**Kick-off: small servo humanoid robot kit**

A chain of after-school robotics centres wants its own walking robot for lessons. Pupils build and program it. The centres run the robots all day, and their staff repair them and pay for every spare. They will take 3,000 kits a year.

What it has to do:
- Eighteen driven axes, six in each leg and three in each arm. It must walk, turn on the spot, squat, stand on one leg for a kick, and get up after a fall.
- Stand no taller than 450 mm, to fit the lockers, and weigh no more than 2 kg ready to run.
- Joints reach at least 240 degrees a second unloaded, even on a nearly flat pack (9 V), to catch a stumble.
- A hand pushes or carries 50 g at full reach.
- Run on the centres' packs: 11.1 V lithium polymer, 1,000 mAh, 70 x 34 x 15 mm, changed without tools and charged off the robot. Their 12 V, 5 A bench supplies (5.5 x 2.5 mm plug, centre positive) must also fit.
- See obstacles from 15 to 70 cm ahead, sense tipping, obey an infrared remote, and be programmed over USB. Leave at least two ports free for class sensors.
- Dry rooms only. It will fall over on hard floors several times a lesson.
- Staff swap any joint drive within 15 minutes, with small screwdrivers.

Factory cost should stay below 450 euros.

We are a moulder of small technical plastics with bench assembly; metal parts and boards come from outside. Two limits are firm. The tool budget covers forty moulds, counting those at subcontractors. Factory assembly has eight people on one shift, so the customer builds the robot from the kit.

## Design

**What the joints have to carry**

I start with the legs. At 1.7 kg the robot weighs 17 N. The worst pose is one leg. If a leg is 0.4 kg, the standing hip carries 1.3 kg with its centre about 50 mm to the side: 1.3 x 9.81 x 0.05 = 0.64 N m, and more if the free leg is held out. In a deep squat the knees sit some 60 mm ahead of the weight: 1.2 x 9.81 x 0.06 / 2 = 0.35 N m each. Standing still, an ankle sees no more than the weight at the sole's edge: 17 N x 52 mm = 0.9 N m at the heel and 17 x 30 = 0.5 N m sideways. Hip pitch, with 0.9 kg of body bowed 50 mm forward over two legs, needs 0.22 N m. Hip yaw mostly overcomes friction.

The arms are lighter. The fingertip is 187 mm from the shoulder pitch axis, so 50 g costs 0.09 N m and the arm itself about 0.13. That makes 0.22 N m. The elbow and shoulder roll have shorter levers.

So peaks lie near 0.9 N m and most work lies near 0.3. I choose a drive that stalls at 1.5 N m and runs at 0.3.

**One drive or two**

Small arm drives and large leg drives would save mass. But a drive takes nine moulds: three case parts, the horn and five gears. One type brings the kit to 36 moulds; a second makes 45, over the forty. One servo everywhere also means one spare on the centres' shelf. With eight people at 1,600 hours for 54,000 servos a year, each may take 14 minutes at the very most.

The cost aim points to a brushed motor: 15,000 rpm and 9 mN m at stall. Five spur stages give 35/12 x 3 x 3 x 3 x 29/9 = 254. At 92% a stage that is 1.5 N m, and 59 rpm or 354 degrees a second at 12 V.

All-plastic gears would be cheapest, but the output wheel's teeth take 1.5 N m / 8.75 mm = 171 N, friction aside. Over 2.5 mm of face at module 0.5 that is 137 MPa before the tooth-form factor, which at least doubles it. Plastic strips there. The three slow gears are therefore 16MnCr5, moulded from steel powder and case-hardened; the first is acetal and the second PA6-GF30. Cost keeps the steel to where it is needed.

The case is PA6-GF30 in three mouldings, about 32 x 50 x 40 mm with horn and rear boss. Gear pins stand in blind holes, and the bearing bores are reamed, because a moulded bore alone would add play. Two pegs locate each cover, one in a round hole and one in a slot, so that scatter in their distance cannot jam them. A potentiometer on the output tells the angle over 300 degrees. A thermistor beside the motor cuts the torque at 70 C.

**Cases as bones**

A separate skeleton would need a cage round each servo. Instead the cases carry the load: flanges with M2 nut pockets on an 8 mm grid take plates, and forks straddle the horn and a pivot opposite. Fourteen joints have this second bearing, an acetal bush and washer. On the horn alone, 0.64 N m acts on two bearings 11.3 mm apart, or 57 N each; with the pivot the span is about 36 mm and the force 18 N. Shoulder pitch and hip yaw have no room for a fork and hang on the horn, so on one leg the hip yaw does carry those 57 N.

Bent aluminium would do for the forks, but there are fourteen in a robot, 42,000 a year, outside our trade, and a bent cheek stays bent after a fall. I mould them in PC-ABS, which is tough and gives. The shape follows: cheeks 3.5 mm thick with draft, nut pockets in the base, and side slides for the cheek holes. Four fork types cover all limbs, each with the same hole pattern. Nuts rather than threads in the plastic hold the limb frames, since these will be opened often.

**Two axes in one place**

Hip and ankle each need pitch and roll. In series, as in my arm, two axes lie 67.5 mm apart. Doing that at hip and ankle adds 135 mm, and 393 becomes 528 mm against 450. So I set the roll servo 32 mm behind the pitch servo and join them with two side plates and a front plate that carries the roll pivot. The axes cross, and the same block turned over serves the ankle.

The price is a wide fork round the block. Roll torque enters at its rear cheek while the yaw horn holds it near the front, so its base twists. I deepen the base from 4 to 7.5 mm where the thigh does not swing.

The two yaw servos lie tail to tail, reaching 38.4 mm each, which sets the hips 77 mm apart. Soles 60 mm wide then leave 17 mm between them. The knee axis sits 14.5 mm behind the thigh's line, about half the depth of the 28 mm forks, so thigh and shin can fold toward each other through 130 degrees.

**Torso, power and leads**

A waist frame and a pelvis plate tie the yaw servos together; front and rear chest frames clamp the shoulder servos. The pack lies low on the back, slides in from the left under four lips, and is held by a latch and a foam pad. A cover closes the holder's back, so a stick-on ribbon on each pack draws it out. The controller sits above it. The painted chest shell and the helmet are ABS, as are the shoulder cover and the controller's case.

Separate leads from the controller would take five past each hip. A three-wire bus from servo to servo needs one. Each limb's chain has its own resettable 3 A fuse; a leg at running load draws 6 x 0.3 = 1.8 A. Leg leads run outside, with clips on thigh and shin, and leave the hip and ankle blocks level with the roll axis, where no fork closes on them. The infrared distance sensor looks through the chest, and a two-axis gyro sits in the waist.

**Building and opening it**

We build the servos. The customer joins the waist frame to the yaw servos, then adds gyro, chest frames, battery holder, the cover that hides the holder's two screws, shoulder servos, head, shells and controller. Arms and legs follow from the torso outward. The leads inside a hip or ankle block go in before it is closed.

**Check against the brief**

Three changes are not yet in the model that follows and hold up its release: the quicker drive swap, a stronger second gear and a knee that spares fingers.

- Axes: met, 6 + 6 + 3 + 3 = 18.
- Height: met, 32 + 75 + 76 + 210 = 393 mm.
- Mass: met, 1.7 kg against 2.
- Speed: to be tested. 354 x 9/12 = 266 degrees a second at 9 V against 240, but the gears' drag and the voltage lost before the motor come off that. If they take a tenth, the motor needs a faster winding.
- 50 g at the hand: met, 0.22 N m against 0.3. The hand is a paddle; it pushes or carries but cannot grip.
- Walking, turning and getting up: to be tested.
- Squat and one-leg stand: to be tested. Both exceed the running torque. With the free leg held out I estimate 0.79 N m at the hip, which leaves a factor of 1.9 to stall at 12 V, but 1.5 x 9/12 / 0.79 = 1.4 on a nearly flat pack. They are poses to pass through.
- Pack and bench supply: sizes met. The pack has 1.5 mm of room across and 1.2 mm in depth, the jack is 5.5 x 2.5 mm, centre positive, and the pack changes without tools. Which power plug the centres' packs carry has to be asked. All eighteen servos at running load draw 5.4 A, more than the 5 A supply gives, and would empty a pack in 11 minutes. On the supply the firmware must hold the total below 5 A, at some cost in strength; that limit is still to be written.
- Sensing: met. The sensor covers 10 to 80 cm; gyro, infrared receiver and USB are there; three of six ports stay free.
- Dry rooms: met; nothing is sealed, and nothing needs to be.
- Falls: to be tested. A hard edge could pierce the pack between its four lips and start a fire, so a moulded cover 2 mm thick lies 3 mm behind the pack; whether it withstands the falls is part of the test. Its three screws stand outside the holder's walls, where none points at the pack, and a skirt over the latch stiffens its free edge.
- Drive swap in 15 minutes: missed for the hip and ankle pitch, the hip yaw and the shoulder pitch servos, to be tested for the rest. A knee takes nine screws and two plugs. So does a hip or ankle roll servo: five screws free the wide fork, four the servo, and it slides out nose first between the side plates. A pitch servo there needs its block opened, with two forks and three plates to undo, 5 + 5 + 8 = 18 screws, and a hip yaw servo needs the pack's cover off and the chest taken off the waist. A shoulder pitch servo leaves upward, after arm, fork, shells and head: 5 + 4 + 2 + 4 screws and its own 4 make 19. I expect these to miss. The plates must hold a pitch servo with fewer screws, the waist frame must let a yaw servo out with the chest left together, and the chest a shoulder servo with the head on; where screws and plugs then go has to be worked out.
- Moulds: met, 36. Assembly time: to be tested.
- All-day use: not shown. The life of brushes, gears and potentiometer has to be tested, as the centres pay for each spare.
- Cost: not costed. One servo type, brushed motors, moulded frames and only three steel gears serve it. Parts and labour must be added up against the 450 euros before release.

Weak spots remain. Play is an estimated 1.4 degrees at each horn, which is 4.5 mm at the sole from one hip joint. The second gear's roots see about 100 MPa at stall, also an estimate, while moist PA6-GF30 breaks near 110 and sooner when warm: it needs broader teeth or steel. A lasting stall could overheat the motor's bridge on the servo board, so stalls must stay short; whether the thermistor acts in time is to be tested. The bridge therefore shuts itself off when hot, and the board's processor ends a stall within a time still to be tested. A folding knee can pinch a finger with up to 1.5 N m: ending the stall takes the motor's force off it, but the robot's weight stays on until it is lifted. The knee needs a guard, or a finger's room between the folded forks. A stalled leg opens its fuse and goes limp. There are no brakes, and the power switch is the only stop: without power the robot slumps. In some corners of the combined travel the frames meet, for instance with both hip yaws 30 degrees out, and the firmware must keep clear.

design.py (build123d, millimetres) builds the pieces and their assembly, and ends with product, the parts list, where each made piece names the folder of its shop programs. Its other words: bodies: what moves as one, the first standing still; joins: how the copies of a body hold; joints: a tree, each at 0 in the pose drawn; couples: gears, screws, belts and cables; cables: drawn only; order: each copy with the way it comes from, and how far; show: about six seconds of the product at work; yearly: how many are made in a year; spec: the ratings, loads, sizes and flows of such a product; drives: what moves each axis; tools: tool points with their payload; balances: it walks, flies, swims or balances. Part 1 of 3:

FILE: design.py
"""Small humanoid of eighteen bus servos and moulded frames: six axes in each leg, three in each arm."""

import functools
import math

from build123d import *


# Fastening system: M2 pan screws and nuts on an 8 mm grid
GRID = 8
DRAFT = 0.6
M2_HOLE, M2_SINK, M2_SINK_DEPTH = 2.2, 4.3, 1.5
M2_NUT_FLATS, M2_NUT_HIGH, M2_POCKET = 4, 1.6, 4.2
M3_HOLE, M3_NUT_FLATS, M3_NUT_HIGH, M3_POCKET = 3.2, 5.5, 2.4, 5.7
PILOT, TAPPING_HOLE, TAPPING_SINK, TAPPING_SINK_DEPTH = 1.7, 2.4, 4.6, 1.9  # for 2.2 thread-forming screws
SMALL_PILOT, SMALL_HOLE = 1.3, 1.8  # for 1.6 thread-forming screws
CROSS = [(GRID, 0), (0, GRID), (-GRID, 0), (0, -GRID)]
SQUARE = [(GRID, GRID), (-GRID, GRID), (-GRID, -GRID), (GRID, -GRID)]

SERVO_NOSE, SERVO_TAIL, SERVO_HALF, SERVO_FACE = 11.5, 35, 12.2, 16
SERVO_PAD, SERVO_BOSS, SERVO_BOSS_D = 19, 19.5, 10
FLANGE_ROW, END_ROW, EAR_R, FLANGE_SKIN, FLANGE_DEEP, SLOT_MOUTH = 13.5, 36, 2.4, 1.5, 5, 2.65
SLOT_Z = SERVO_FACE - FLANGE_SKIN - 0.9  # middle of the nut pockets
FLANGE_HOLES = [6.5 + GRID * k for k in range(4)]
SIDE_MOUNT = FLANGE_HOLES[1]  # frames on the side take the first and third hole
SEAM, CASE_ROOF = SERVO_FACE - FLANGE_DEEP, 14.6
CASE_OUTLINE = [(10.2, -SERVO_TAIL), (SERVO_HALF, -33), (SERVO_HALF, 7.9), (8.6, SERVO_NOSE)]
CASE_SCREWS = [(s * x, y) for s in (1, -1) for x, y in ((9.1, 7.2), (8.7, -30.8))]
CASE_SCREW_SEAT, CASE_SCREW_SINK = 14.6, 3.3
HORN_D, HORN_FACE, HORN_THICK, HORN_SCREW_SEAT, HORN_NUT_SEAT = 22, 20.5, 4.3, 18, 18.2
SOCKETS = [(5.05, -13.7), (-5.05, -13.7)]
BUS_PLUG, BUS_PITCH = (9, 3.9, 7), 2.5  # Molex 5264, three pins
BUS_PIN_ROW = -0.65  # Molex 5267: the pins stand off the middle of the header's body

# Inside the servo
CASE_ROOM = [(3.5, -33.7), (10.2, -26.2), (10.2, 3.1), (3.7, 10)]
# Five spur stages from the output back to the motor, 35/12 x 3 x 3 x 3 x 29/9 = 254: module, wheel's teeth, pinion's teeth, wheel's lower and upper face
# At stall (9 mN m, 92% a stage) the teeth bear 187, 102, 37, 13 and 7 N. Their rounded roots then see 435 MPa at most in steel, about 100 in the second gear and 54 in the first.
STAGES = [(0.5, 35, 12, 10.4, 13), (0.4, 30, 10, 8.5, 10.2), (0.4, 30, 10, 5.7, 8.3), (0.4, 30, 10, 3.7, 5.5), (0.3, 29, 9, 1.8, 3.5)]
PINION_TOPS, PRESSURE_ANGLE, PROFILE_SHIFT, BACKLASH, END_PLAY = [12.9, 10.3, 8.4, 5.6, 3.6], 25, 0.3, 0.04, 0.1
WHEEL_POCKET = (5.8, 9, 1.4)  # ring in the third gear: inside, outside, depth
CENTRES = [m * (wheel + pinion) / 2 for m, wheel, pinion, *_ in STAGES]
NEAR_PIN = -CENTRES[0]
FAR_PIN = NEAR_PIN - CENTRES[1]
MOTOR_Y = FAR_PIN - CENTRES[4]
GEAR_AXES = [0, NEAR_PIN, FAR_PIN, NEAR_PIN, FAR_PIN, MOTOR_Y]
# The gears run in grease on hardened pins, which stand in blind holes of the deck and the gear cover: diameter, length, height of the floor, diameter of the bosses
GEAR_PINS = {NEAR_PIN: (2, 18, -2.7, 4.8), FAR_PIN: (1.5, 14, 0.8, 4.2)}
# Every running bore is reamed; the horn's hub stays as moulded and has more play. With the teeth's backlash that is about 1.4 degrees at the horn.
GEAR_PLAY, JOURNAL_PLAY, HUB_PLAY, GRINDING, REAMING, LEAD_IN = 0.03, 0.03, 0.08, 0.06, 0.1, 0.2  # plays on the diameter, stock a side
DECK = (0.2, 1.6)
# Two pegs locate each cover on the middle case: the one beside the output in a round hole, the other in a slot that points at it
CASE_PEGS, CASE_PEG = [(10.6, y) for y in (4.8, -28.4)], (1.5, 1.8)
PEG_PLAY, PEG_SLOT, PEG_SEAT_DEPTH = 0.02, 2, CASE_PEG[1] + 0.3
LABEL_PAD, PAD_HOLLOW, PAD_HOLLOW_Y = [(5.6, -31.8), (6.2, -29), (9.4, -27), (9.4, -8)], (15, 13), -20.7
MOTOR_D, MOTOR_FLATS, MOTOR_LENGTH, MOTOR_BOSS, MOTOR_SHAFT, MOTOR_CAP = 16, 13.6, 17.7, 5, 1.5, 4.5
MOTOR_LUG, MOTOR_LUG_Z, MOTOR_PADS = (2.4, 1.6, 0.3), -13.8, (8.5, -21.3)  # a lead runs from each lug of the brush cap to a hole in the board
HUB_BORE, HUB_SEAT, HORN_SQUARE, HORN_WEB, JOURNAL_BORE, JOURNAL_TOP, STEM = 10, 11.7, 5.6, 1, 5, 5, (4, 3.5)
STEM_SEAT, LIGHT_PRESS = 1.9, 0.02  # the stem's straight end is tight in the potentiometer, and the square in the horn
STEM_GAP = 0.6  # its tip stays off the board's tracks when a load pushes the output in
OUTPUT_RECESS, OUTPUT_SHAFT, OUTPUT_CORE, OUTPUT_DRILL, OUTPUT_TAP = 14.5, 5.8, (2.2, 6.5), (2.5, 9), (3, 7.7)  # holes: diameter and depth
SQUARE_TOP = HORN_SCREW_SEAT - HORN_WEB - 0.2  # the horn's screw draws its hub down onto the output wheel
SERVO_BOARD, SERVO_BOARD_Z, BOARD_RESTS = 1, -6, [(s * 9, y) for s in (1, -1) for y in (1.2, -9.4)]
SERVO_BOARD_HALF = 10
SERVO_BOARD_OUTLINE = [(4, -17.2), (7, -20), (7, -22.8), (SERVO_BOARD_HALF, -22.8), (SERVO_BOARD_HALF, 2.9), (3.6, 9.7)]
# Two crush ribs grip the board's edges beside the motor, so that it cannot turn with its potentiometer about the output's stem
BOARD_RIB_Y, BOARD_RIB_D, BOARD_RIB_CRUSH, BOARD_RIB_RAMP = -21.3, 1.4, 0.04, (1.5, 15)  # the lead-in: length and angle
POT, SERVO_LAMP = (11, 11, 2.2), (5.6, -9)
PIVOT_NUT, PIVOT_NUT_SKIN = -16.5, 1  # the nut is moulded into the rear cover

# Forks: X along the joint, Z up from the base
FORK_GAP, CHEEK, BASE, BASE_FLOOR, FORK_CORNER, FORK_RIB = 41.2, 3.5, 4, 2, 5, 2
FORK_OUTER = FORK_GAP / 2 + CHEEK
BUSH_BORE, WINDOW = 8, (8, 2, 8.5)
NARROW, BROAD = 25, 28
CRANK_REACH, CRANK, SHORT_REACH, LONG_REACH, WIDE_REACH = 24, 14.5, 26, 52, 29
BIG_EYE, SHORT_EYE, SMALL_EYE, LOW_RIB, HIGH_RIB = 12.2, 12, 11.5, 7, 14
WIDE_RIB = 5.2  # passes the long fork's eyes over the whole roll
WIDE_BED = (-6.5, -3, 7.5)  # behind the eyes the base rises between these places to this depth, against the twist of standing on one leg
EYE_RAMP = (2, 0.7)  # lead-in on the inside of each eye: length and depth
CRANK_SHOULDER = 20
SHORT_PEGS, LONG_PEGS = 11.5, (18, 34)  # heights of the small holes for cable clips
BLOCK_SPAN = 32  # from the pitch axis back to the middle of the roll servo

# Plates that bolt to a servo's flanges: X along its shaft, Z from the outer face toward it
PLATE, PLATE_HALF, TAB_HOLE, TAB_EAR, TAB_WALL = 3, 19, 5.5, 3.8, 4.5
PLATE_WINDOW = (8.5, 6)
SIDE_PLATE_EDGE, PIVOT_EYE, PIVOT_NUT_SEAT = 3.4, 11.3, 3.6
SPACER, SPACER_SLOT, SPACER_SLOT_X, SPACER_PEG = 4, (3, 8), 14, 3

# Rear pivot
BUSH_D, BUSH_FLANGE_D, BUSH_FLANGE, BUSH_LENGTH, BUSH_SEAT = 7.8, 10, 1, 4.8, 3.5
WASHER_D, WASHER_THICK = 12, 0.9

# Hand and foot
PALM_HALF, PALM_WALL, PALM_INSIDE, PALM_NUT_SEAT, PALM_HIGH, PALM_GUSSET = 14.5, 12.7, 10.4, 11.4, 30, 3.5
HAND_SCREWS = [(x, z) for x in (-GRID, GRID) for z in (11, 11 + 2 * GRID)]
HAND_THICK, FINGER_THICK, FINGER_WEB, HAND_HALF, HAND_ROOT, HAND_KNUCKLE, HAND_TIP = 3.2, 5, 2.2, 13, 2, 30.5, (5, 55.5)
FLUTE, FLUTE_PITCH = 5.4, 7
FOOT_LENGTH, FOOT_WIDTH, FOOT_HIGH, FOOT_RIM, FOOT_CORNER = 100, 60, 9, 2.4, 7
SOLE, SOLE_WEB, SOLE_CHAMFER, FOOT_HEEL = 3, 2.2, 0.6, 52
SOLE_HOLES = [(x, y) for x in (-20, 20) for y in (-36, -20, 24, 40)]
SOLE_SLOTS, SOLE_SLOT = [(x, y) for x in (-22.5, 22.5) for y in (-28, 32)], (6, 2)
RIM_POSTS, RIM_POST = [(s * 26.8, FOOT_HEEL - FOOT_LENGTH / 2 + t * 40.5) for s in (1, -1) for t in (1, -1)], 4.2
CLIP_HIGH, CLIP_SEAT, CLIP_WIDE, CLIP_REACH, CLIP_HEEL, CLIP_LIP = 3.2, 4.2, 6.5, 10, 3, 0.3
CLIP_CHANNEL, CLIP_ROOF = (2.8, 8.6), 1.8

# Links
THIGH = LONG_REACH + CRANK_REACH
SHIN = FLANGE_ROW + TAB_HOLE + SPACER + LONG_REACH
UPPER_ARM = END_ROW + TAB_HOLE + SHORT_REACH
ANKLE_HIGH = WIDE_REACH + SOLE

# Torso: from the middle between the hips, X to the robot's left, Y to its back
HIP_X, SHOULDER_X, SHOULDER_Z, CHEST_Y = 38.5, 48.5, 119, -5
YAW_Z = WIDE_REACH + HORN_FACE
WAIST_Z = YAW_Z + SERVO_FACE
PITCH_X = SHOULDER_X - HORN_FACE
CHEST_FRONT, CHEST_BACK = CHEST_Y - PLATE_HALF, CHEST_Y + PLATE_HALF
CHEST_HALF, CHEST_LOW, CHEST_TOP = PITCH_X + PLATE_HALF, 72, 131
WAIST_TOP, WAIST_WALL, WAIST_FLOOR, WAIST_HALF = 78, 2.2, 2.5, 36.5
WAIST_BOLT, NUT_SLOT, NUT_SLOT_WALL = (31, 75), (4.2, 1.85), 1.2
WAIST_SCREWS = [(s * (HIP_X - FLANGE_HOLES[k]), t * FLANGE_ROW) for s in (1, -1) for t in (1, -1) for k in (0, 3)]
PELVIS_SCREWS = [(s * (HIP_X - FLANGE_HOLES[3]), t * FLANGE_ROW) for s in (1, -1) for t in (1, -1)]
NECK_HALF, NECK_LOW, NECK_TOP, NECK_POST, NECK_BOLT = 15, 132.5, 141, 14, (11.3, 136.7)
SENSOR_Z, SENSOR_EARS, SENSOR_BODY, SENSOR_HOOD, SENSOR_BOSS = 115.5, 37, (29.5, 13, 6.3), (29.5, 8.4, 13.5), 2  # Sharp GP2Y0A21
GYRO_BOARD, GYRO_Z, GYRO_HOLES = (22, 26), 72, [(0, 10), (0, -10)]
BOARD = 1.6
FRAME_WINDOWS = {"front": [(0, 93, (16, 22)), (0, 120, (16, 12)), (28.5, 94, (19, 26))], "rear": [(0, 96, (19, 30)), (29, 109, (18, 19))]}  # x, height and size

# Shells
SHELL, SHELL_SCREW, SHELL_SCREW_SEAT = 1.6, (41.7, 135.8), 3
COVER_HALF, COVER_LOW, COVER_TOP, COVER_SADDLE, COVER_BACK, COVER_NECK, COVER_WALL, LEAD_WAY = SHOULDER_X - 0.3, 135, 149, 141.6, 18.5, 24.5, 1.8, (60, 2.8)
HEAD_Y, HEAD_LOW, HEAD_MIDDLE, HEAD_R, HEAD_WALL, HEAD_SCREW = -7, 145.5, 177, 30, 2, (25, 174.5)

# Controller and battery on the back
CASE_SIZE, CASE_Z, CASE_STAND, CASE_WALL, TRAY_HIGH, LID_HIGH = (78, 52), 109, 5, 1.8, 6.6, 7.8
CONTROL_BOARD, CONTROL_Z = (73, 47), 5
CASE_BOLTS, CASE_WELL = [(x, y) for x in (-20, 20) for y in (-15, 15)], 2.2  # the heads lie in wells under the floor, 1.5 clear of the headers' tails
CONTROL_HOLES = [(x, y) for x in (-32.5, 32.5) for y in (-19.5, 19.5)]
BUS_SOCKETS = [(-32.5, 8, 90), (-32.5, -6, 90), (32.5, 8, 90), (32.5, -6, 90), (25.5, -7.6, 90)]
SENSOR_SOCKETS = [(-21, 19.6, 0), (-7, 19.6, 0), (7, 19.6, 0), (21, 19.6, 0), (-21, 13.3, 0), (21, 13.3, 0)]
REMOTE_SOCKET, BATTERY_SOCKET, POWER_SWITCH, USB_SOCKET, DC_JACK = (25.5, 4.3, 90), (-23.8, -16.6, 180), (4, -19, 0), (21, -18.5, 0), (-12.8, -17.3, 0)
JACK_PINS, SWITCH_PINS, HEAVY_PIN = [(3.2, 0), (0, -3.6), (-3.2, 0)], [(-4.7, 0), (0, 0), (4.7, 0)], 1.8
BUTTONS = [(x, y, 0) for x in (-24.6, -15, 17.6) for y in (7, 1.2)]
BOARD_PROPS = [(0, 16.4), (-4.6, -17), (-28.6, -3.5), (29, 0), (11.5, 4), (-10, 4)]  # under buttons and sockets
LAMPS, MICROPHONE, BUZZER = [(x, 13.3) for x in (-11, -7.5, -4, -0.5)], (9, 13), (16, -7)
GYRO_SOCKETS = [(-7.6, 0, 90), (7.6, 0, 90)]
SOCKET_HIGH, SOCKET_WALL, SOCKET_BED = 6, 0.5, 1.2
SENSOR_PLUG, REMOTE_PLUG, RANGE_PLUG = (10.9, 3.5, 7), (8.9, 3.5, 7), (6.9, 3.5, 6)  # JST PH with five, four and three pins
BATTERY_HEADER, BATTERY_WAFER, BATTERY_POST, BATTERY_PINS = (7.9, 8.5, 10.9), 3.2, 1.14, [(-1.98, 0.55), (1.98, 0.55)]  # JST B2P-VH-B
BATTERY_PLUG, BATTERY_PLUG_Y, BATTERY_LOCK = (7.9, 10.5, 13.1), 1.75, (5.4, 1.7, 9.4)  # JST VHR-2N, whose latch hooks over the header's lock
SWITCH_BODY, USB_BODY, JACK_BODY, BUTTON_BODY = (13, 6.6, 6), (7.8, 4, 7.6), (9, 9, 11), (4.5, 4.5, 3)  # USB mini B; 5.5 x 2.5 barrel
BUTTON_HIGH = 9  # stands 1.2 above the lid
BATTERY, BATTERY_Z = (70, 34, 15), 62  # three cells, 1000 mAh
HOLDER_Y, HOLDER_FLOOR, HOLDER_WALL, PACK_PLAY, PACK_SWELL = 18.8, 2.2, 1.8, 1.5, 1.2
LIPS, LIP = [(-18, 1), (18, 1), (5, -1), (26, -1)], (12, 4.5)  # place along the pack and side; width and reach
LATCH_ROOT, LATCH_HIGH, LATCH_BARB, LATCH_RAMP, LATCH_TAB, LATCH_TRAVEL = -3, 12, 3.5, 6, 3, 3.8
FOAM, FOAM_SQUEEZE = (20, 10, 3), 1
PACK_COVER, PACK_RIBBON, RIBBON_TAIL = 2, (40, 8, 0.3), 12
RECEIVER, RECEIVER_Z, RECEIVER_EARS, RECEIVER_BOSS = (24, 8, 10), 146, 39, 2
COUPLING, COUPLING_AT, COUPLING_TILT, COUPLING_GRIP = (9, 8, 22), (54, 29, 58), (25, 20), 4  # plug and socket hang on their leads
BALANCE_PLUG, BALANCE_AT = (12.3, 4.1, 7.7), (42, 46, 61)  # JST XH with four pins, for the kit's balance charger

STANCE = {"hip yaw": (4, 14), "hip roll": (2.5, 11.5), "hip pitch": (0, 0), "knee": (0, 18), "shoulder pitch": (-4, -1.5), "shoulder roll": (22, 19.5), "elbow": (25, 19.5)}
STOOP = 6
# Travel from standing straight: outward, forward and toes up count positive, the elbow inward.
# Backward at the hip and toes down at the ankle, the long fork's base meets the roll servo just past 30.
TRAVEL = {"hip yaw": (-45, 45), "hip roll": (-15, 45), "hip pitch": (-30, 100), "knee": (0, 130), "ankle pitch": (-30, 60), "ankle roll": (-35, 35),
          "shoulder pitch": (-150, 150), "shoulder roll": (0, 180), "elbow": (-100, 100)}
ROOM = {"elbow": {"own shoulder roll": 70}, "shoulder roll": {"own shoulder pitch": 60, "own elbow": -20}, "shoulder pitch": {"own shoulder roll": 20, "own elbow": -20},
        "hip yaw": {"own shoulder roll": 60, "other hip roll": 25, "other shoulder roll": 60}, "hip roll": {"own shoulder roll": 80, "other hip roll": 25, "other shoulder roll": 60},
        "hip pitch": {"own shoulder roll": 40}, "knee": {"own hip pitch": 60, "own ankle pitch": 50, "own shoulder roll": 40}}
RATED, STALL, SPEED = 0.3, 1.5, 354  # N m, and degrees a second unloaded, at 12 V after the servo's 254:1 gears
WIRE, FLAT_CABLE, BATTERY_WIRE, MOTOR_WIRE, BALANCE_WIRE = 1.3, 1.2, 1.8, 0.9, 1


X, Y, Z = Vector(1, 0, 0), Vector(0, 1, 0), Vector(0, 0, 1)
ON_FOOT = (Align.CENTER, Align.CENTER, Align.MIN)


def slope(degrees):
    return math.tan(math.radians(degrees))


def post(spots, way, d, length, draft=0, mode=Mode.ADD):
    """A round feature from each spot along way, narrowing by its draft."""
    if not spots:
        return
    with Locations(*[Plane(Vector(p), z_dir=way) for p in spots]):
        if draft:
            Cone(d / 2, d / 2 - length * slope(draft), length, align=ON_FOOT, mode=mode)
        else:
            Cylinder(d / 2, length, align=ON_FOOT, mode=mode)


def hole(spots, way, d, depth, draft=0):
    post(spots, way, d, depth, draft, Mode.SUBTRACT)


def pad(spots, way, across, size, length, draft=0, r=0, mode=Mode.ADD):
    """A rectangular feature from each spot along way; size[0] lies along across."""
    with BuildSketch(*[Plane(Vector(p), x_dir=across, z_dir=way) for p in spots]) as outline:
        RectangleRounded(*size, r) if r else Rectangle(*size)
    extrude(outline.sketch, length, taper=draft, mode=mode)


def pocket(spots, way, across, size, depth, draft=0, r=0):
    pad(spots, way, across, size, depth, draft, r, Mode.SUBTRACT)


def nut_pocket(spots, way, depth, flats=M2_POCKET, across=X):
    """Hexagons that open from each spot along way."""
    with BuildSketch(*[Plane(Vector(p) + way * depth, x_dir=across, z_dir=-way) for p in spots]) as hexagons:
        RegularPolygon(flats / 2 + depth * slope(DRAFT), 6, major_radius=False)
    extrude(hexagons.sketch, depth, taper=DRAFT, mode=Mode.SUBTRACT)


def profile(plane, points, r=0):
    """A closed outline on a plane, counter-clockwise."""
    turn = sum(a[0] * b[1] - a[1] * b[0] for a, b in zip(points, points[1:] + points[:1]))
    with BuildSketch(plane) as outline:
        Polygon(*(points if turn > 0 else points[::-1]), align=None)
        if r:
            fillet(outline.vertices(), r)
    return outline.sketch


def both_sides(points):
    """An outline from its right half."""
    return [*points, *[(-x, y) for x, y in reversed(points) if x]]


def at_height(spots, z):
    return [(x, y, z) for x, y in spots]


def tangent(point, centre, r, side):
    dx, dy = point[0] - centre[0], point[1] - centre[1]
    angle = math.atan2(dy, dx) + side * math.acos(r / math.hypot(dx, dy))
    return centre[0] + r * math.cos(angle), centre[1] + r * math.sin(angle)


# ---------------------------------------------------------------- servo


def flange_spots():
    """The ten holes of one flange, each with the way in which its nut pocket opens."""
    return [((s * FLANGE_ROW, -y), s * X) for s in (1, -1) for y in FLANGE_HOLES] + [((s * GRID, -END_ROW), -Y) for s in (1, -1)]


def level(z, way=1):
    """A plane across the shaft that looks to the horn (1) or to the back (-1)."""
    return Plane((0, 0, z), x_dir=way * X, z_dir=way * Z)


def case_outline(z, way):
    return profile(level(z, way), both_sides(CASE_OUTLINE), 2)


def case_room(z, way):
    return profile(level(z, way), both_sides(CASE_ROOM), 1.5)


def nut_slots(face, way, mode):
    """The pockets that open toward way, behind the skin of a flange."""
    mouths = [Vector(*spot, face * SLOT_Z) + way * SLOT_MOUTH for spot, w in flange_spots() if w == way]
    pad(mouths, -way, Z, (1.85, M2_POCKET), 5, 0.5, mode=mode)


def case_cover(face):
    """What both covers have: a cap, two locating pegs, and a flange with ten nut pockets."""
    extrude(case_outline(face * SEAM, face), FLANGE_DEEP, taper=DRAFT)
    with BuildSketch(level(face * SEAM, face)) as flange:
        with Locations((0, -(FLANGE_HOLES[0] + FLANGE_HOLES[3]) / 2)):
            Rectangle(2 * FLANGE_ROW + 2, 3 * GRID + 6.4)
        with Locations((0, 1.5 - END_ROW)):
            Rectangle(2 * GRID + 6.4, 4)
    extrude(flange.sketch, FLANGE_DEEP, taper=DRAFT)
    post(at_height([spot for spot, _ in flange_spots()], face * SEAM), face * Z, 2 * EAR_R, FLANGE_DEEP, DRAFT)
    extrude(case_room(face * SEAM, face), CASE_ROOF - SEAM, taper=DRAFT, mode=Mode.SUBTRACT)
    for way in (X, -X, -Y):
        nut_slots(face, way, Mode.SUBTRACT)
    hole(at_height([spot for spot, _ in flange_spots()], face * SERVO_FACE), -face * Z, 2.1, FLANGE_DEEP)
    post(at_height(CASE_PEGS, face * SEAM), -face * Z, CASE_PEG[0], CASE_PEG[1] - 2 * LEAD_IN)
    post(at_height(CASE_PEGS, face * (SEAM - CASE_PEG[1] + 2 * LEAD_IN)), -face * Z, CASE_PEG[0], 2 * LEAD_IN, 30)


def lead_in(spots, way, d):
    """A chamfer at the mouth of a hole that runs along way."""
    hole(spots, way, d + 2 * LEAD_IN, 1.5 * LEAD_IN, 45)


def make_gear_cover(stock=0):
    """stock: left in the bearing for reaming."""
    with BuildPart() as cover:
        case_cover(1)
        with BuildPart():  # the label's pad
            extrude(profile(level(SERVO_FACE), both_sides(LABEL_PAD)), SERVO_PAD - SERVO_FACE, taper=4)
            hole([(0, 0, SERVO_FACE)], Z, HORN_D + 1, 5)
        pocket([(0, PAD_HOLLOW_Y, CASE_ROOF - 0.1)], Z, X, PAD_HOLLOW, SERVO_PAD - CASE_ROOF - 1.7, 1, 2.5)
        for y, root, face, draft in ((FAR_PIN, SERVO_PAD - 1, PINION_TOPS[1] + END_PLAY, 1), (NEAR_PIN, CASE_ROOF, PINION_TOPS[0] + END_PLAY, 0)):
            d, length, floor, boss = GEAR_PINS[y]
            post([(0, y, root)], -Z, boss, root - face, draft)
            hole([(0, y, face)], Z, d, floor + length + END_PLAY - face)
            lead_in([(0, y, face)], Z, d)
        thrust = HUB_SEAT + 0.15  # the output's front bearing also takes the pull on the horn
        post([(0, 0, CASE_ROOF)], -Z, OUTPUT_RECESS - 1.3, CASE_ROOF - thrust, 1)
        hole([(0, 0, thrust)], Z, HUB_BORE - 2 * stock, SERVO_FACE - thrust)
        lead_in([(0, 0, SERVO_FACE)], -Z, HUB_BORE)
        hole(at_height(CASE_SCREWS, CASE_SCREW_SEAT), Z, CASE_SCREW_SINK, SERVO_FACE - CASE_SCREW_SEAT)
        hole(at_height(CASE_SCREWS, SEAM), Z, SMALL_HOLE, FLANGE_DEEP)
    return cover.part


def make_middle_case(stock=0):
    """A deck carries the gear pins and the output's rear bearing; motor and board lie behind it. stock: left in the bearing for reaming."""
    with BuildPart() as case:
        for way in (1, -1):
            extrude(case_outline(DECK[0], way), SEAM - way * DECK[0], taper=DRAFT)
        chamfer([e for e in case.edges() if abs(e.center().Z) > SEAM - 0.01], 0.3)
        extrude(case_room(SEAM, -1), SEAM - DECK[1], taper=DRAFT, mode=Mode.SUBTRACT)
        extrude(case_room(-SEAM, 1), SEAM + DECK[0], taper=DRAFT, mode=Mode.SUBTRACT)
        post([(0, 0, DECK[1])], Z, JOURNAL_BORE + 3.4, JOURNAL_TOP - DECK[1], 1)
        post([(0, NEAR_PIN, DECK[0])], -Z, GEAR_PINS[NEAR_PIN][3], DECK[0] - GEAR_PINS[NEAR_PIN][2] + 1, 1)
        for y, face in ((NEAR_PIN, STAGES[3][3] - END_PLAY), (FAR_PIN, STAGES[4][3] - END_PLAY)):
            d, _, floor, boss = GEAR_PINS[y]
            post([(0, y, DECK[1])], Z, boss, face - DECK[1])
            hole([(0, y, floor)], Z, d, face - floor)
        lead_in([(0, NEAR_PIN, STAGES[3][3] - END_PLAY)], -Z, GEAR_PINS[NEAR_PIN][0])
        hole([(0, 0, DECK[0])], Z, JOURNAL_BORE - 2 * stock, JOURNAL_TOP)
        lead_in([(0, 0, JOURNAL_TOP)], -Z, JOURNAL_BORE)
        hole([(0, MOTOR_Y, DECK[0])], Z, MOTOR_BOSS + 0.1, DECK[1] - DECK[0])
        pad([(x * 1.05, y, DECK[0]) for x, y in BOARD_RESTS], -Z, X, (2.4, 1.5), DECK[0] - SERVO_BOARD_Z, DRAFT)
        pad([(s * (MOTOR_FLATS / 2 + 2.05), MOTOR_Y + y, DECK[0]) for s in (1, -1) for y in (-1.2, 1.8)], -Z, X, (4, 1.3), 7, DRAFT)  # against the motor's flats
        rib_end = SERVO_BOARD_Z - SERVO_BOARD
        ribs = [(s * (SERVO_BOARD_HALF - BOARD_RIB_CRUSH + BOARD_RIB_D / 2 + SERVO_BOARD * slope(DRAFT)), BOARD_RIB_Y) for s in (1, -1)]
        post(at_height(ribs, rib_end), Z, BOARD_RIB_D, DECK[0] - rib_end, -DRAFT)
        post(at_height(ribs, rib_end), -Z, BOARD_RIB_D, *BOARD_RIB_RAMP)
        for way in (1, -1):
            hole(at_height(CASE_SCREWS, way * SEAM), -way * Z, SMALL_HOLE + 0.2, SEAM - way * DECK[0], 0.55)
            with BuildSketch(Plane.XY.offset(way * SEAM)) as peg_seats:
                with Locations(CASE_PEGS[0]):
                    Circle((CASE_PEG[0] + PEG_PLAY) / 2)
                with Locations(CASE_PEGS[1]):
                    SlotOverall(PEG_SLOT, CASE_PEG[0] + PEG_PLAY, rotation=90)
            extrude(peg_seats.sketch, PEG_SEAT_DEPTH, dir=-way * Z, mode=Mode.SUBTRACT)
    return case.part


def motor_outline(z, way, more=0):
    with BuildSketch(level(z, way)) as outline:
        with Locations((0, MOTOR_Y)):
            Circle(MOTOR_D / 2 + more)
            Rectangle(MOTOR_FLATS + 2 * more, 2 * MOTOR_D, mode=Mode.INTERSECT)
    return outline.sketch


def make_rear_cover():
    motor_end = DECK[0] - MOTOR_LENGTH
    with BuildPart() as cover:
        case_cover(-1)
        extrude(motor_outline(-SERVO_FACE, -1, 1.15), SERVO_PAD - SERVO_FACE, taper=1)
        extrude(motor_outline(-CASE_ROOF, -1, 0.12), -CASE_ROOF - motor_end + 0.05, taper=DRAFT, mode=Mode.SUBTRACT)
        pocket([(0, MOTOR_Y - 2, -SERVO_PAD)], Z, X, (6, 4), 0.4, r=0.6)
        post([(0, 0, -SERVO_FACE)], -Z, SERVO_BOSS_D, SERVO_BOSS - SERVO_FACE, 1)
        boss = PIVOT_NUT + M3_NUT_HIGH + PIVOT_NUT_SKIN
        post([(0, 0, -CASE_ROOF)], Z, 9, CASE_ROOF + boss, 1)
        with BuildSketch(level(PIVOT_NUT)):
            RegularPolygon(M3_NUT_FLATS / 2, 6, major_radius=False)
        extrude(amount=M3_NUT_HIGH, mode=Mode.SUBTRACT)
        hole([(0, 0, -SERVO_BOSS)], Z, M3_HOLE, SERVO_BOSS + boss)
        pad([(x * 1.05, y, -CASE_ROOF) for x, y in BOARD_RESTS], Z, X, (1.3, 1.5), CASE_ROOF + SERVO_BOARD_Z - SERVO_BOARD - 0.05, DRAFT)
        pad([(x * 1.13, y, -CASE_ROOF) for x, y in BOARD_RESTS], Z, X, (1.2, 1.2), CASE_ROOF - SEAM - 0.2, DRAFT)
        pocket([(0, SOCKETS[0][1], -SERVO_FACE)], Z, X, (2 * CASE_ROOM[1][0] - 0.08, BUS_PLUG[1] + 2 * SOCKET_WALL + 0.3), SERVO_FACE - CASE_ROOF)
        hole([(-SERVO_LAMP[0], SERVO_LAMP[1], -SERVO_FACE)], Z, 1.8, SERVO_FACE - CASE_ROOF)
        hole(at_height(CASE_SCREWS, -SEAM), -Z, SMALL_PILOT, FLANGE_DEEP)
    return cover.part


def teeth(z, module, count, shift):
    """Involute teeth with fully rounded roots, the first on +X."""
    pressure, r = math.radians(PRESSURE_ANGLE), module * count / 2
    base, root, tip = r * math.cos(pressure), r - module * (1.25 - shift), r + module * (shift + (0.9 if shift > 0 else 1))
    involute = lambda a: math.tan(a) - a
    half = lambda at: (math.pi / 2 + 2 * shift * math.tan(pressure)) / count - BACKLASH / (4 * r) + involute(pressure) - involute(math.acos(min(base / at, 1)))
    foot, pitch = max(base, root + module / 4), 2 * math.pi / count
    polar = lambda at, angle: (at * math.cos(angle), at * math.sin(angle))
    with BuildSketch(level(z)) as gear:
        with BuildLine():
            for k in range(count):
                for s in (-1, 1):
                    ThreePointArc(*[polar(at, k * pitch + s * half(at)) for at in (foot, (foot + tip) / 2, tip)])
                Line(polar(tip, k * pitch - half(tip)), polar(tip, k * pitch + half(tip)))
                ThreePointArc(polar(foot, k * pitch + half(foot)), polar(root, (k + 0.5) * pitch), polar(foot, (k + 1) * pitch - half(foot)))
        make_face()
    return gear.sketch


def wheel(stage):
    module, count, _, low, high = STAGES[stage]
    extrude(teeth(low, module, count, -PROFILE_SHIFT), high - low)


def pinion(stage, low):
    module, _, count, *_ = STAGES[stage]
    extrude(teeth(low, module, count, PROFILE_SHIFT), PINION_TOPS[stage] - low)


def gear_bore(stage):
    return GEAR_PINS[GEAR_AXES[stage]][0] + GEAR_PLAY


def compound_gear(stage, cored=False, stock=0):
    """The wheel of a stage, and the pinion that drives the next toward the output. stock: left in the bore for reaming."""
    top = [(0, 0, STAGES[stage][4])]
    with BuildPart() as gear:
        wheel(stage)
        if cored:
            inside, outside, depth = WHEEL_POCKET
            with BuildPart(mode=Mode.SUBTRACT):
                post(top, -Z, outside, depth, 1)
                hole(top, -Z, inside, depth, -1)
        pinion(stage - 1, STAGES[stage][4])
        hole([(0, 0, 0)], Z, gear_bore(stage) - 2 * stock, CASE_ROOF)
    return gear.part


def make_first_gear():
    return compound_gear(4)


def make_second_gear():
    return compound_gear(3)


def make_third_gear():
    return compound_gear(2, cored=True)


def make_fourth_gear():
    return compound_gear(1)


def stem_outline(z, way, more=0):
    with BuildSketch(level(z, way)) as outline:
        Circle(STEM[0] / 2 + more)
        with Locations((0, STEM[1] - STEM[0] / 2 + more + 1)):
            Rectangle(2 * STEM[0], 2, mode=Mode.SUBTRACT)
    return outline.sketch


def output_blank(stock=0):
    """A square for the horn in front; a journal, and a flatted stem for the potentiometer behind. stock: left on the journal for grinding."""
    low, high = STAGES[0][3:]
    shoulder, tip = JOURNAL_TOP + 0.15, SERVO_BOARD_Z + STEM_GAP
    seat = tip + STEM_SEAT
    with BuildPart() as gear:
        wheel(0)
        hole([(0, 0, high)], -Z, OUTPUT_RECESS, high - HUB_SEAT, 1)
        pad([(0, 0, HUB_SEAT)], Z, X, (HORN_SQUARE, HORN_SQUARE), SQUARE_TOP - HUB_SEAT, 0.5, 0.6)
        post([(0, 0, low)], -Z, OUTPUT_SHAFT, low - shoulder, 0.5)
        post([(0, 0, shoulder)], -Z, JOURNAL_BORE - JOURNAL_PLAY + 3 * stock, shoulder - DECK[0], 0.5 if stock else 0)
        extrude(stem_outline(DECK[0], -1, 0.06), DECK[0] - seat, taper=0.5)
        extrude(stem_outline(seat, -1, LIGHT_PRESS / 2), STEM_SEAT - 2 * LEAD_IN)
        extrude(stem_outline(tip + 2 * LEAD_IN, -1, LIGHT_PRESS / 2), 2 * LEAD_IN, taper=35)
        hole([(0, 0, SQUARE_TOP)], -Z, *OUTPUT_CORE, 0.5)
    return gear.part


def make_output_gear():
    """Drilled and tapped M3 for the horn's screw."""
    d, depth = OUTPUT_DRILL
    with BuildPart() as gear:
        add(output_blank())
        for size in (OUTPUT_DRILL, OUTPUT_TAP):
            hole([(0, 0, SQUARE_TOP)], -Z, *size)
        hole([(0, 0, SQUARE_TOP - depth)], -Z, d, 0.7, 59)  # the drill's point
    return gear.part


def make_servo_horn():
    """Its hub is the output's front journal; four nuts lie in its underside."""
    under = HORN_FACE - HORN_THICK
    with BuildPart() as horn:
        post([(0, 0, under)], Z, HORN_D, HORN_THICK, DRAFT)
        chamfer(horn.edges().sort_by(Axis.Z)[-1], 0.3)
        post([(0, 0, under)], -Z, HUB_BORE - HUB_PLAY, under - HUB_SEAT)
        chamfer(horn.edges().sort_by(Axis.Z)[0], LEAD_IN)
        pocket([(0, 0, HUB_SEAT)], Z, X, (HORN_SQUARE - LIGHT_PRESS,) * 2, HORN_SCREW_SEAT - HORN_WEB - HUB_SEAT, 0.5, 0.5)
        hole([(0, 0, HORN_SCREW_SEAT)], Z, 6, 3)
        hole([(0, 0, HORN_SCREW_SEAT)], -Z, M3_HOLE, HORN_WEB)
        for turn, spots in ((X, CROSS[1::2]), (Y, CROSS[::2])):
            nut_pocket(at_height(spots, HORN_NUT_SEAT), -Z, HORN_NUT_SEAT - under, across=turn)
        hole(at_height(CROSS, HORN_FACE), -Z, M2_HOLE, HORN_THICK)
        hole([(0.7 * x, 0.7 * y, under) for x, y in SQUARE], Z, 3.6, HORN_NUT_SEAT - under)
        pocket([(HORN_D / 2 * math.sqrt(0.5),) * 2 + (HORN_FACE,)], -Z, X - Y, (1.2, 1.4), 2)  # index mark
    return horn.part


def make_servo_board():
    """Z points to the servo's back."""
    with BuildPart() as bare:
        extrude(profile(Plane.XY, both_sides(SERVO_BOARD_OUTLINE), 0.8), SERVO_BOARD)
    return bare.part


def make_motor_can():
    """A flatted can; the brush cap at its rear end carries a solder lug on each flat."""
    can_length = MOTOR_LENGTH - MOTOR_CAP
    with BuildPart() as can:
        extrude(motor_outline(DECK[0], -1), can_length)
        extrude(motor_outline(DECK[0] - can_length, -1, -0.05), MOTOR_CAP)
        post([(0, MOTOR_Y, DECK[0])], Z, MOTOR_BOSS, 1.2)
        pad([(0, MOTOR_Y, MOTOR_LUG_Z - MOTOR_LUG[2] / 2)], Z, X, (MOTOR_FLATS + 2 * MOTOR_LUG[0], MOTOR_LUG[1]), MOTOR_LUG[2])
        hole([(0, MOTOR_Y, DECK[1])], -Z, MOTOR_SHAFT + 0.06, MOTOR_LENGTH)
    return can.part


def make_motor_rotor():
    with BuildPart() as rotor:
        pinion(4, DECK[1] + 0.1)
        post([(0, 0, DECK[1] + 0.1)], -Z, MOTOR_SHAFT, MOTOR_LENGTH - 1)
    return rotor.part


def make_potentiometer():
    with BuildPart() as body:
        pad([(0, 0, SERVO_BOARD_Z)], Z, X, POT[:2], POT[2], r=2)
        hole([(0, 0, SERVO_BOARD_Z)], Z, 6.1, POT[2])
        hole([(0, 0, SERVO_BOARD_Z + 0.7)], Z, 8.2, 0.8)
    return body.part


def make_potentiometer_wiper():
    with BuildPart() as wiper:
        post([(0, 0, SERVO_BOARD_Z + 0.1)], Z, 6, POT[2] - 0.1)
        post([(0, 0, SERVO_BOARD_Z + 0.75)], Z, 8, 0.7)
        extrude(stem_outline(SERVO_BOARD_Z, 1), POT[2], mode=Mode.SUBTRACT)
        extrude(stem_outline(SERVO_BOARD_Z + POT[2], -1, LEAD_IN), 1.5 * LEAD_IN, taper=45, mode=Mode.SUBTRACT)
    return wiper.part


def make_gear_pin(d, length):
    with BuildPart() as pin:
        post([(0, 0, 0)], Z, d, length)
        chamfer(pin.edges().filter_by(GeomType.CIRCLE), 0.15)
    return pin.part


# ---------------------------------------------------------------- forks


def cheek_inside(reach, span, z):
    """The cheeks lean apart by their draft; the gap holds at the joint's axis."""
    return (FORK_GAP + span) / 2 + (z - reach) * slope(0.5)


def cheek_crown(reach, span, eye):
    """The inner face's last two points: a ramp at the eye's crown leads the servo in."""
    (length, depth), start = EYE_RAMP, reach + eye - EYE_RAMP[0]
    return [(cheek_inside(reach, span, start), start), (cheek_inside(reach, span, start) + depth * (length + 1) / length, start + length + 1)]


def fork(reach, width, eye, ribs, pegs, crank=0, span=0, shoulder=0):
    """A U that straddles a servo: horn pattern and bush bore in both cheeks, nut pockets in the base. ribs: heights along -Y and +Y."""
    outer, top, axis = FORK_OUTER + span / 2, reach + eye + 1, (crank, reach)
    inside, crown = functools.partial(cheek_inside, reach, span), cheek_crown(reach, span, eye)
    edge = lambda z: width / 2 - z * slope(DRAFT)
    rises = (shoulder or max(ribs[0], LOW_RIB), max(ribs[1], LOW_RIB))
    left, right = (-edge(rises[0]), rises[0]), (edge(rises[1]), rises[1])
    stations = [-span / 2, 0, span / 2] if span else [0]
    nuts = sorted({(s + x, y) for s in stations for x, y in CROSS + SQUARE})
    with BuildPart() as part:
        with BuildSketch(Plane.YZ) as cheek:
            with BuildLine():
                start, end = tangent(right, axis, eye, 1), tangent(left, axis, eye, -1)
                Polyline(end, left, (-width / 2, 0), (width / 2, 0), right, start)
                ThreePointArc(start, (crank, reach + eye), end)
            make_face()
        extrude(cheek.sketch, outer, both=True)
        for s in (1, -1):
            corner = [(s * (outer - FORK_CORNER - 1), -1), (s * (outer + 1), -1), (s * (outer + 1), FORK_CORNER + 1)]
            extrude(profile(Plane.XZ, corner), width, both=True, mode=Mode.SUBTRACT)
        chamfer([e for f in part.faces().filter_by(Plane.YZ) for e in f.edges() if e.center().Z > FORK_CORNER + 0.1], 0.5)
        # the throat, and the ribs along the base with their gussets
        for s, rib in zip((-1, 1), ribs):
            throat = both_sides([(inside(rib) - 3, rib), (inside(rib + 0.9) - 0.9, rib + 0.9), (inside(rib + 3), rib + 3), *crown]) if rib > BASE else None
            throat = throat or both_sides([(inside(BASE) - 2.5, BASE), (inside(BASE + 2.5), BASE + 2.5), *crown])
            extrude(profile(Plane.XZ, throat), 2 * width, dir=s * Y, mode=Mode.SUBTRACT)
        with BuildPart(mode=Mode.SUBTRACT):
            floor = both_sides([(inside(BASE) - 2.5, BASE), (inside(BASE + 2.5), BASE + 2.5), *crown])
            extrude(profile(Plane.XZ, floor), width, both=True)
            wall = [width / 2 - FORK_RIB if rib > BASE else width for rib in ribs]
            between = [(-wall[0], BASE - 1), (wall[1], BASE - 1), (wall[1] + top * slope(DRAFT), top), (-wall[0] - top * slope(DRAFT), top)]
            beyond = [(edge(0), 0), (2 * width, 0), (2 * width, top), (edge(top), top)]
            extrude(profile(Plane.YZ, between) + profile(Plane.YZ, beyond) if crank else profile(Plane.YZ, between), outer, both=True, mode=Mode.INTERSECT)
        if ribs[1] <= BASE:  # a bare edge is bevelled to pass the roll servo
            extrude(profile(Plane.YZ, [(width / 2 - 2, BASE), (width / 2, BASE - 1.6), (width / 2, BASE)]), inside(BASE) - 3, both=True, mode=Mode.SUBTRACT)
        deep = WIDE_BED[2] if span else BASE
        if span:
            with BuildPart():
                extrude(profile(Plane.XZ, [(WIDE_BED[0], BASE), (inside(BASE) + 0.5, BASE), (inside(BASE) + 0.5, deep), (WIDE_BED[1], deep)]), width, both=True)
                extrude(cheek.sketch, outer, both=True, mode=Mode.INTERSECT)
        # base: horn pattern and square pattern, with nut pockets
        nut_pocket(at_height(nuts, BASE_FLOOR), Z, deep)
        hole(at_height(nuts, 0), Z, M2_HOLE, BASE)
        hole([(s, 0, deep) for s in stations], -Z, BUSH_BORE + 0.15, deep, 1)
        for s in (1, -1):
            pocket([(s * (span / 2 + 14.2), y, BASE_FLOOR) for y in (-7.4, 7.4)], Z, X, (4, 4.6), deep - BASE_FLOOR + 0.5, -DRAFT if span else 0, 0.8)
            # cable window in the corner
            pocket([(s * (inside(0) - 2.6), 0, WINDOW[2])], -Z, X, (6.4, WINDOW[0] - 0.4), WINDOW[2] - WINDOW[1], 1)
            pocket([(s * outer, 0, (WINDOW[1] + WINDOW[2]) / 2)], -s * X, Y, (WINDOW[0] + 0.2, WINDOW[2] - WINDOW[1] + 0.2), CHEEK + 0.6, 1)
            # cheek: bush bore, sunk horn screws, holes for clips
            hole([(s * outer, *axis)], -s * X, BUSH_BORE + 0.04, CHEEK + 0.3, 0.5)
            horn = [(s * outer, crank + y, reach + z) for y, z in CROSS]
            hole(horn, -s * X, M2_SINK, M2_SINK_DEPTH)
            hole(horn, -s * X, M2_HOLE, CHEEK + 0.3)
            hole([(s * outer, y, z) for y, z in pegs], -s * X, SMALL_PILOT, CHEEK + 0.5)
    return part.part


def make_cranked_fork():
    return fork(CRANK_REACH, NARROW, BIG_EYE, (LOW_RIB, LOW_RIB), [(0.5, 14.5)], crank=CRANK, shoulder=CRANK_SHOULDER)


def make_short_fork():
    return fork(SHORT_REACH, NARROW, SHORT_EYE, (LOW_RIB, LOW_RIB), [(y, SHORT_PEGS) for y in (-GRID, GRID)])


def make_long_fork():
    return fork(LONG_REACH, BROAD, SMALL_EYE, (HIGH_RIB, BASE), [(y, z) for y in (-GRID, GRID) for z in LONG_PEGS])


def make_wide_fork():
    return fork(WIDE_REACH, BROAD, SMALL_EYE, (WIDE_RIB, WIDE_RIB), [], span=BLOCK_SPAN)

# ---------------------------------------------------------------- plates


def tab(side, outer=PLATE_HALF, middle=0):
    """An upright with two ears that lies on a servo's flange; its screws are sunk."""
    with BuildSketch(Plane.YZ.offset(side * outer)) as outline:
        with Locations((middle, (PLATE + TAB_WALL - 1) / 2)):
            Rectangle(2 * GRID, TAB_WALL - PLATE + 1)
        for s in (1, -1):
            with Locations((middle + s * GRID, TAB_HOLE)):
                Circle(TAB_EAR)
            with Locations((middle + s * GRID, (TAB_HOLE + 1) / 2)):
                Rectangle(2 * TAB_EAR, TAB_HOLE - 1)
    extrude(outline.sketch, PLATE, dir=-side * X)
    face, top = side * (outer - PLATE), TAB_HOLE + TAB_EAR + 1
    relief = [(face, PLATE), (face + side * (top - PLATE) * slope(DRAFT), top), (face - side, top), (face - side, PLATE)]
    extrude(profile(Plane.XZ.offset(-middle), relief), NARROW / 2, both=True, mode=Mode.SUBTRACT)
    screws = [(side * outer, middle + s * GRID, TAB_HOLE) for s in (1, -1)]
    hole(screws, -side * X, M2_SINK, M2_SINK_DEPTH)
    hole(screws, -side * X, M2_HOLE, PLATE)


def wire_slot(side):
    """A slot beside the tab, and the slit through which a wire is laid into it."""
    pocket([(side * (SERVO_FACE - 0.7), 0, 0)], Z, X, (1.4, 7), PLATE)
    pocket([(side * PLATE_HALF, -2.8, TAB_WALL / 2)], -side * X, Y, (1.4, TAB_WALL + 2), PLATE)


def make_adapter():
    with BuildPart() as adapter:
        pad([(0, 0, 0)], Z, X, (2 * PLATE_HALF, NARROW), PLATE)
        chamfer(adapter.edges().filter_by(Axis.Z), 0.6)
        for side in (1, -1):
            tab(side)
            wire_slot(side)
        hole(at_height(SQUARE + CROSS, PLATE), -Z, M2_SINK, M2_SINK_DEPTH)
        hole(at_height(SQUARE + CROSS, 0), Z, M2_HOLE, PLATE)
        hole([(0, 0, 0)], Z, BUSH_BORE, PLATE)
    return adapter.part


SIDE_PLATE_ROW = FLANGE_ROW - BLOCK_SPAN


def make_side_plate():
    """Joins the pitch servo's flange to the roll servo's."""
    start = SIDE_PLATE_ROW - SIDE_PLATE_EDGE
    with BuildPart() as plate:
        pad([((start + PLATE_HALF) / 2, 0, 0)], Z, X, (PLATE_HALF - start, NARROW), PLATE)
        fillet(plate.edges().filter_by(Axis.Z).group_by(Axis.X)[0], 3)
        tab(1)
        hole([(SIDE_PLATE_ROW, y, 0) for y in (-GRID, GRID)], Z, M2_SINK, M2_SINK_DEPTH)
        hole([(SIDE_PLATE_ROW, y, 0) for y in (-GRID, 0, GRID)] + at_height(SQUARE + CROSS, 0), Z, M2_HOLE, PLATE)
        nut_pocket(at_height(SQUARE, PLATE), -Z, 1.2)
        pocket([(0, 0, 0)], Z, X, PLATE_WINDOW, PLATE)
    return plate.part


def make_pivot_plate():
    """Lies on the front of the pitch servo and carries the roll pivot."""
    pivot = (0, SIDE_MOUNT)
    with BuildPart() as plate:
        with BuildSketch() as outline:
            Rectangle(2 * PLATE_HALF, NARROW)
            chamfer(outline.vertices(), 0.6)
            with Locations(pivot):
                Circle(PIVOT_EYE)
        extrude(outline.sketch, PLATE)
        for side in (1, -1):
            tab(side)
            wire_slot(side)
        post([(*pivot, 0)], -Z, SERVO_BOSS_D, SERVO_BOSS - PLATE_HALF)
        post([(*pivot, PLATE)], Z, 9.4, PIVOT_NUT_SEAT + M3_NUT_HIGH + 0.2 - PLATE, 1)
        nut_pocket([(*pivot, PIVOT_NUT_SEAT)], Z, 4, M3_POCKET)
        hole([(*pivot, -1)], Z, M3_HOLE, 6)
        holes = [p for p in SQUARE + CROSS if p[1] <= 0]
        hole(at_height(holes, 0), Z, M2_HOLE, PLATE)
        nut_pocket(at_height(holes, PLATE), -Z, 1.2)
        pocket([(0, 0, 0)], Z, X, PLATE_WINDOW, PLATE)
    return plate.part


def make_spacer():
    with BuildPart() as spacer:
        pad([(0, 0, 0)], Z, X, (2 * PLATE_HALF, NARROW), SPACER)
        chamfer(spacer.edges().filter_by(Axis.Z), 1)
        chamfer(spacer.edges().filter_by(Plane.XY), 0.5)
        hole(at_height(SQUARE + CROSS, 0), Z, M2_HOLE, SPACER)
        hole([(0, 0, SPACER / 2)], Z, BUSH_BORE, SPACER)
        hole([(0, 0, SPACER / 2)], -Z, BUSH_BORE + 0.6, SPACER)
        for s in (1, -1):
            pocket([(s * SPACER_SLOT_X, 0, SPACER)], -Z, X, SPACER_SLOT, SPACER, 1)
            hole([(s * PLATE_HALF, y, SPACER / 2) for y in (-GRID / 2 - 2, GRID / 2 + 2)], -s * X, PILOT, SPACER_PEG)
            hole([(x * GRID, s * NARROW / 2, SPACER / 2) for x in (-1.5, -0.5, 0.5, 1.5)], -s * Y, PILOT, SPACER_PEG)
    return spacer.part


def make_pivot_bush():
    """Clamped to the servo's rear boss; the fork's cheek turns on it."""
    with BuildPart() as bush:
        post([(0, 0, BUSH_LENGTH)], -Z, BUSH_D, BUSH_LENGTH, 0.5)
        chamfer(bush.edges().sort_by(Axis.Z)[0], 0.3)
        post([(0, 0, BUSH_LENGTH)], Z, BUSH_FLANGE_D, BUSH_FLANGE)
        hole([(0, 0, BUSH_SEAT)], Z, 5.8, 3)
        hole([(0, 0, 0)], Z, M3_HOLE, BUSH_SEAT)
    return bush.part


def make_pivot_washer():
    with BuildPart() as washer:
        post([(0, 0, 0)], Z, WASHER_D, WASHER_THICK)
        hole([(0, 0, 0)], Z, BUSH_BORE, WASHER_THICK)
    return washer.part


def make_cable_clip():
    """A screwed foot and a bridge over the three wires."""
    with BuildPart() as clip:
        near, far = CLIP_CHANNEL
        section = [(-CLIP_HEEL, 0), (near, 0), (near, CLIP_ROOF), (far, CLIP_ROOF), (far, CLIP_LIP), (CLIP_REACH, CLIP_LIP), (CLIP_REACH, CLIP_HIGH - 0.8), (CLIP_REACH - 0.8, CLIP_HIGH), (-CLIP_HEEL, CLIP_HIGH)]
        extrude(profile(Plane.XZ, section), CLIP_WIDE / 2, both=True)
        extrude(profile(Plane.XY, both_sides([(CLIP_WIDE / 2 - 1.5, -CLIP_HEEL), (CLIP_WIDE / 2, 1.5 - CLIP_HEEL), (CLIP_WIDE / 2, CLIP_REACH)])).rotate(Axis.Z, -90), CLIP_HIGH, taper=1, mode=Mode.INTERSECT)
        post([(0, 0, CLIP_HIGH)], Z, 4, CLIP_SEAT - CLIP_HIGH, 3)
        hole([(0, 0, 0)], Z, SMALL_HOLE + 0.1, CLIP_SEAT, DRAFT)
    return clip.part


# ---------------------------------------------------------------- hand and foot


def make_palm():
    """An angle bracket under the wrist: Z toward the fingertip, Y outward."""
    inner = PALM_INSIDE
    with BuildPart() as palm:
        side = [(-NARROW / 2, 0), (PALM_WALL, 0), (PALM_WALL, PALM_HIGH), (inner - 1, PALM_HIGH), (PALM_GUSSET, PALM_HIGH - 6), (PALM_GUSSET - 0.5, 10), (PALM_GUSSET - 4.5, 5.5), (0.1 - NARROW / 2, 5.5)]
        extrude(profile(Plane.YZ, side), PALM_HALF, both=True)
        plan = both_sides([(PALM_HALF - 3, -NARROW / 2), (PALM_HALF, 3 - NARROW / 2), (PALM_HALF, PALM_WALL + 1)])
        extrude(profile(Plane.XY, plan), PALM_HIGH, taper=DRAFT, mode=Mode.INTERSECT)
        pocket([(0, (inner - NARROW / 2 + 1.4) / 2, PALM_HIGH)], -Z, X, (2 * PALM_HALF - 4.4, inner + NARROW / 2 - 1.4), PALM_HIGH - BASE, 0.5, 1)
        nut_pocket(at_height(SQUARE + CROSS, BASE_FLOOR), Z, BASE - BASE_FLOOR)
        hole(at_height(SQUARE + CROSS, 0), Z, M2_HOLE, BASE)
        hole([(0, 0, BASE)], -Z, BUSH_BORE + 0.15, BASE, 1)
        middle = sum(z for _, z in HAND_SCREWS) / 4
        hole([(x, PALM_WALL, z) for x, z in HAND_SCREWS + [(x, middle) for x in (-GRID, GRID)]], -Y, M2_HOLE, PALM_WALL - inner + 0.4)
        nut_pocket([(x, PALM_NUT_SEAT, z) for x, z in HAND_SCREWS], -Y, PALM_NUT_SEAT - inner + 0.4)
        hole([(0, PALM_WALL, middle)], -Y, BUSH_BORE, PALM_WALL - inner + 0.4, 1)
    return palm.part


def hand_curve(depth):
    """Three points on the finger's arc, so deep under its back."""
    back = PALM_WALL + HAND_THICK - depth
    return (back, HAND_KNUCKLE), (back - 3.8, (HAND_KNUCKLE + HAND_TIP[1]) / 2), (HAND_TIP[0] - depth, HAND_TIP[1])


def hand_slab(front, back, half):
    """The layer of the hand between two depths under its back."""
    with BuildSketch(Plane.YZ) as side:
        with BuildLine():
            for depth in (front, back):
                Line((hand_curve(depth)[0][0], 0), hand_curve(depth)[0])
                ThreePointArc(*hand_curve(depth))
            Line(hand_curve(front)[2], hand_curve(back)[2])
            Line((hand_curve(front)[0][0], 0), (hand_curve(back)[0][0], 0))
        make_face()
    return extrude(side.sketch, half, both=True, mode=Mode.PRIVATE)


def make_hand():
    """A curved paddle, ribbed inside; in the palm's coordinates."""
    tip, web = HAND_TIP[1], FINGER_WEB
    plan = both_sides([(HAND_HALF - 1.5, HAND_ROOT), (HAND_HALF, HAND_ROOT + 1.5), (HAND_HALF, HAND_KNUCKLE + 2), (HAND_HALF - 1, tip - 4), (HAND_HALF - 4.5, tip - 0.5)])
    with BuildPart() as hand:
        add(hand_slab(0, FINGER_THICK, HAND_HALF + 1))
        pocket([(0, PALM_WALL, HAND_KNUCKLE / 2)], -Y, X, (3 * HAND_HALF, HAND_KNUCKLE + 0.2), FINGER_THICK)  # the seat on the palm
        with BuildPart(mode=Mode.SUBTRACT):
            add(hand_slab(web, FINGER_THICK + 1, HAND_HALF + 1))
            with BuildSketch(Plane.XZ) as flutes:
                with Locations(*[(x, (HAND_KNUCKLE + tip - 3) / 2) for x in (-FLUTE_PITCH, 0, FLUTE_PITCH)]):
                    RectangleRounded(FLUTE, tip - HAND_KNUCKLE - 7, 1)
            extrude(flutes.sketch, 20, both=True, mode=Mode.INTERSECT)
        extrude(profile(Plane.XZ, plan), 20, both=True, mode=Mode.INTERSECT)
        screws = [(x, PALM_WALL + HAND_THICK, z) for x, z in HAND_SCREWS]
        hole(screws, -Y, M2_SINK, M2_SINK_DEPTH + 0.3)
        hole(screws, -Y, M2_HOLE, HAND_THICK)
    return hand.part


FOOT_SCREWS = [(x, BLOCK_SPAN / 2 + y) for x in (-GRID, GRID) for y in (-3 * GRID, 3 * GRID)]


def foot_outline(inset, z):
    a, b, c = FOOT_WIDTH / 2 - inset, FOOT_LENGTH / 2 - inset, FOOT_CORNER - 0.6 * inset
    middle = FOOT_HEEL - FOOT_LENGTH / 2
    return profile(Plane((0, middle, z)), both_sides([(a - c, -b), (a, c - b), (a, b - c), (a - c, b)]), 6 - inset)


def make_foot():
    """A tray under the ankle: Y to the heel, the origin under the ankle's centre."""
    with BuildPart() as foot:
        extrude(foot_outline(0, 0), FOOT_HIGH, taper=1)
        chamfer(foot.faces().sort_by(Axis.Z)[0].edges(), SOLE_CHAMFER)
        extrude(foot_outline(FOOT_RIM, FOOT_HIGH), SOLE_WEB - FOOT_HIGH, taper=1, mode=Mode.SUBTRACT)
        pad([(0, BLOCK_SPAN / 2, SOLE_WEB)], Z, X, (BROAD, 2 * (FORK_OUTER - FORK_CORNER) + BLOCK_SPAN - 1), SOLE - SOLE_WEB, r=2)
        pocket([(0, FOOT_HEEL, FOOT_HIGH)], -Z, X, (BROAD + 1.5, 4 * FOOT_RIM), FOOT_HIGH - SOLE, 2)  # the fork passes over the heel
        post(at_height(RIM_POSTS, SOLE_WEB), Z, RIM_POST, FOOT_HIGH - SOLE_WEB, 1)
        hole(at_height(RIM_POSTS, FOOT_HIGH), -Z, SMALL_PILOT, 3)
        pocket(at_height(SOLE_SLOTS, 0), Z, X, SOLE_SLOT, SOLE)
        hole(at_height(FOOT_SCREWS, 0), Z, M2_SINK, M2_SINK_DEPTH + 0.3)
        hole(at_height(FOOT_SCREWS + SOLE_HOLES, 0), Z, M2_HOLE, SOLE)
    return foot.part


# ---------------------------------------------------------------- torso frames


WAIST_FRONT, WAIST_BACK = CHEST_Y - SERVO_FACE, CHEST_Y + SERVO_FACE


def waist_room(mode):
    pad([(0, CHEST_Y, WAIST_TOP)], -Z, X, (2 * (CHEST_HALF - WAIST_WALL), 2 * (SERVO_FACE - WAIST_WALL) + 0.1), WAIST_TOP - WAIST_Z, 0.5, mode=mode)


def waist_notches(mode):
    """For the yaw servos' rear plugs."""
    pad([(s * (HIP_X + SOCKETS[0][1]), FLANGE_ROW - 4.4, WAIST_Z) for s in (1, -1)], Z, X, (4.8, 5), 4, 1, mode=mode)


WAIST_NUT_FLOOR = WAIST_BOLT[1] - M2_NUT_FLATS / math.sqrt(3) - 0.05
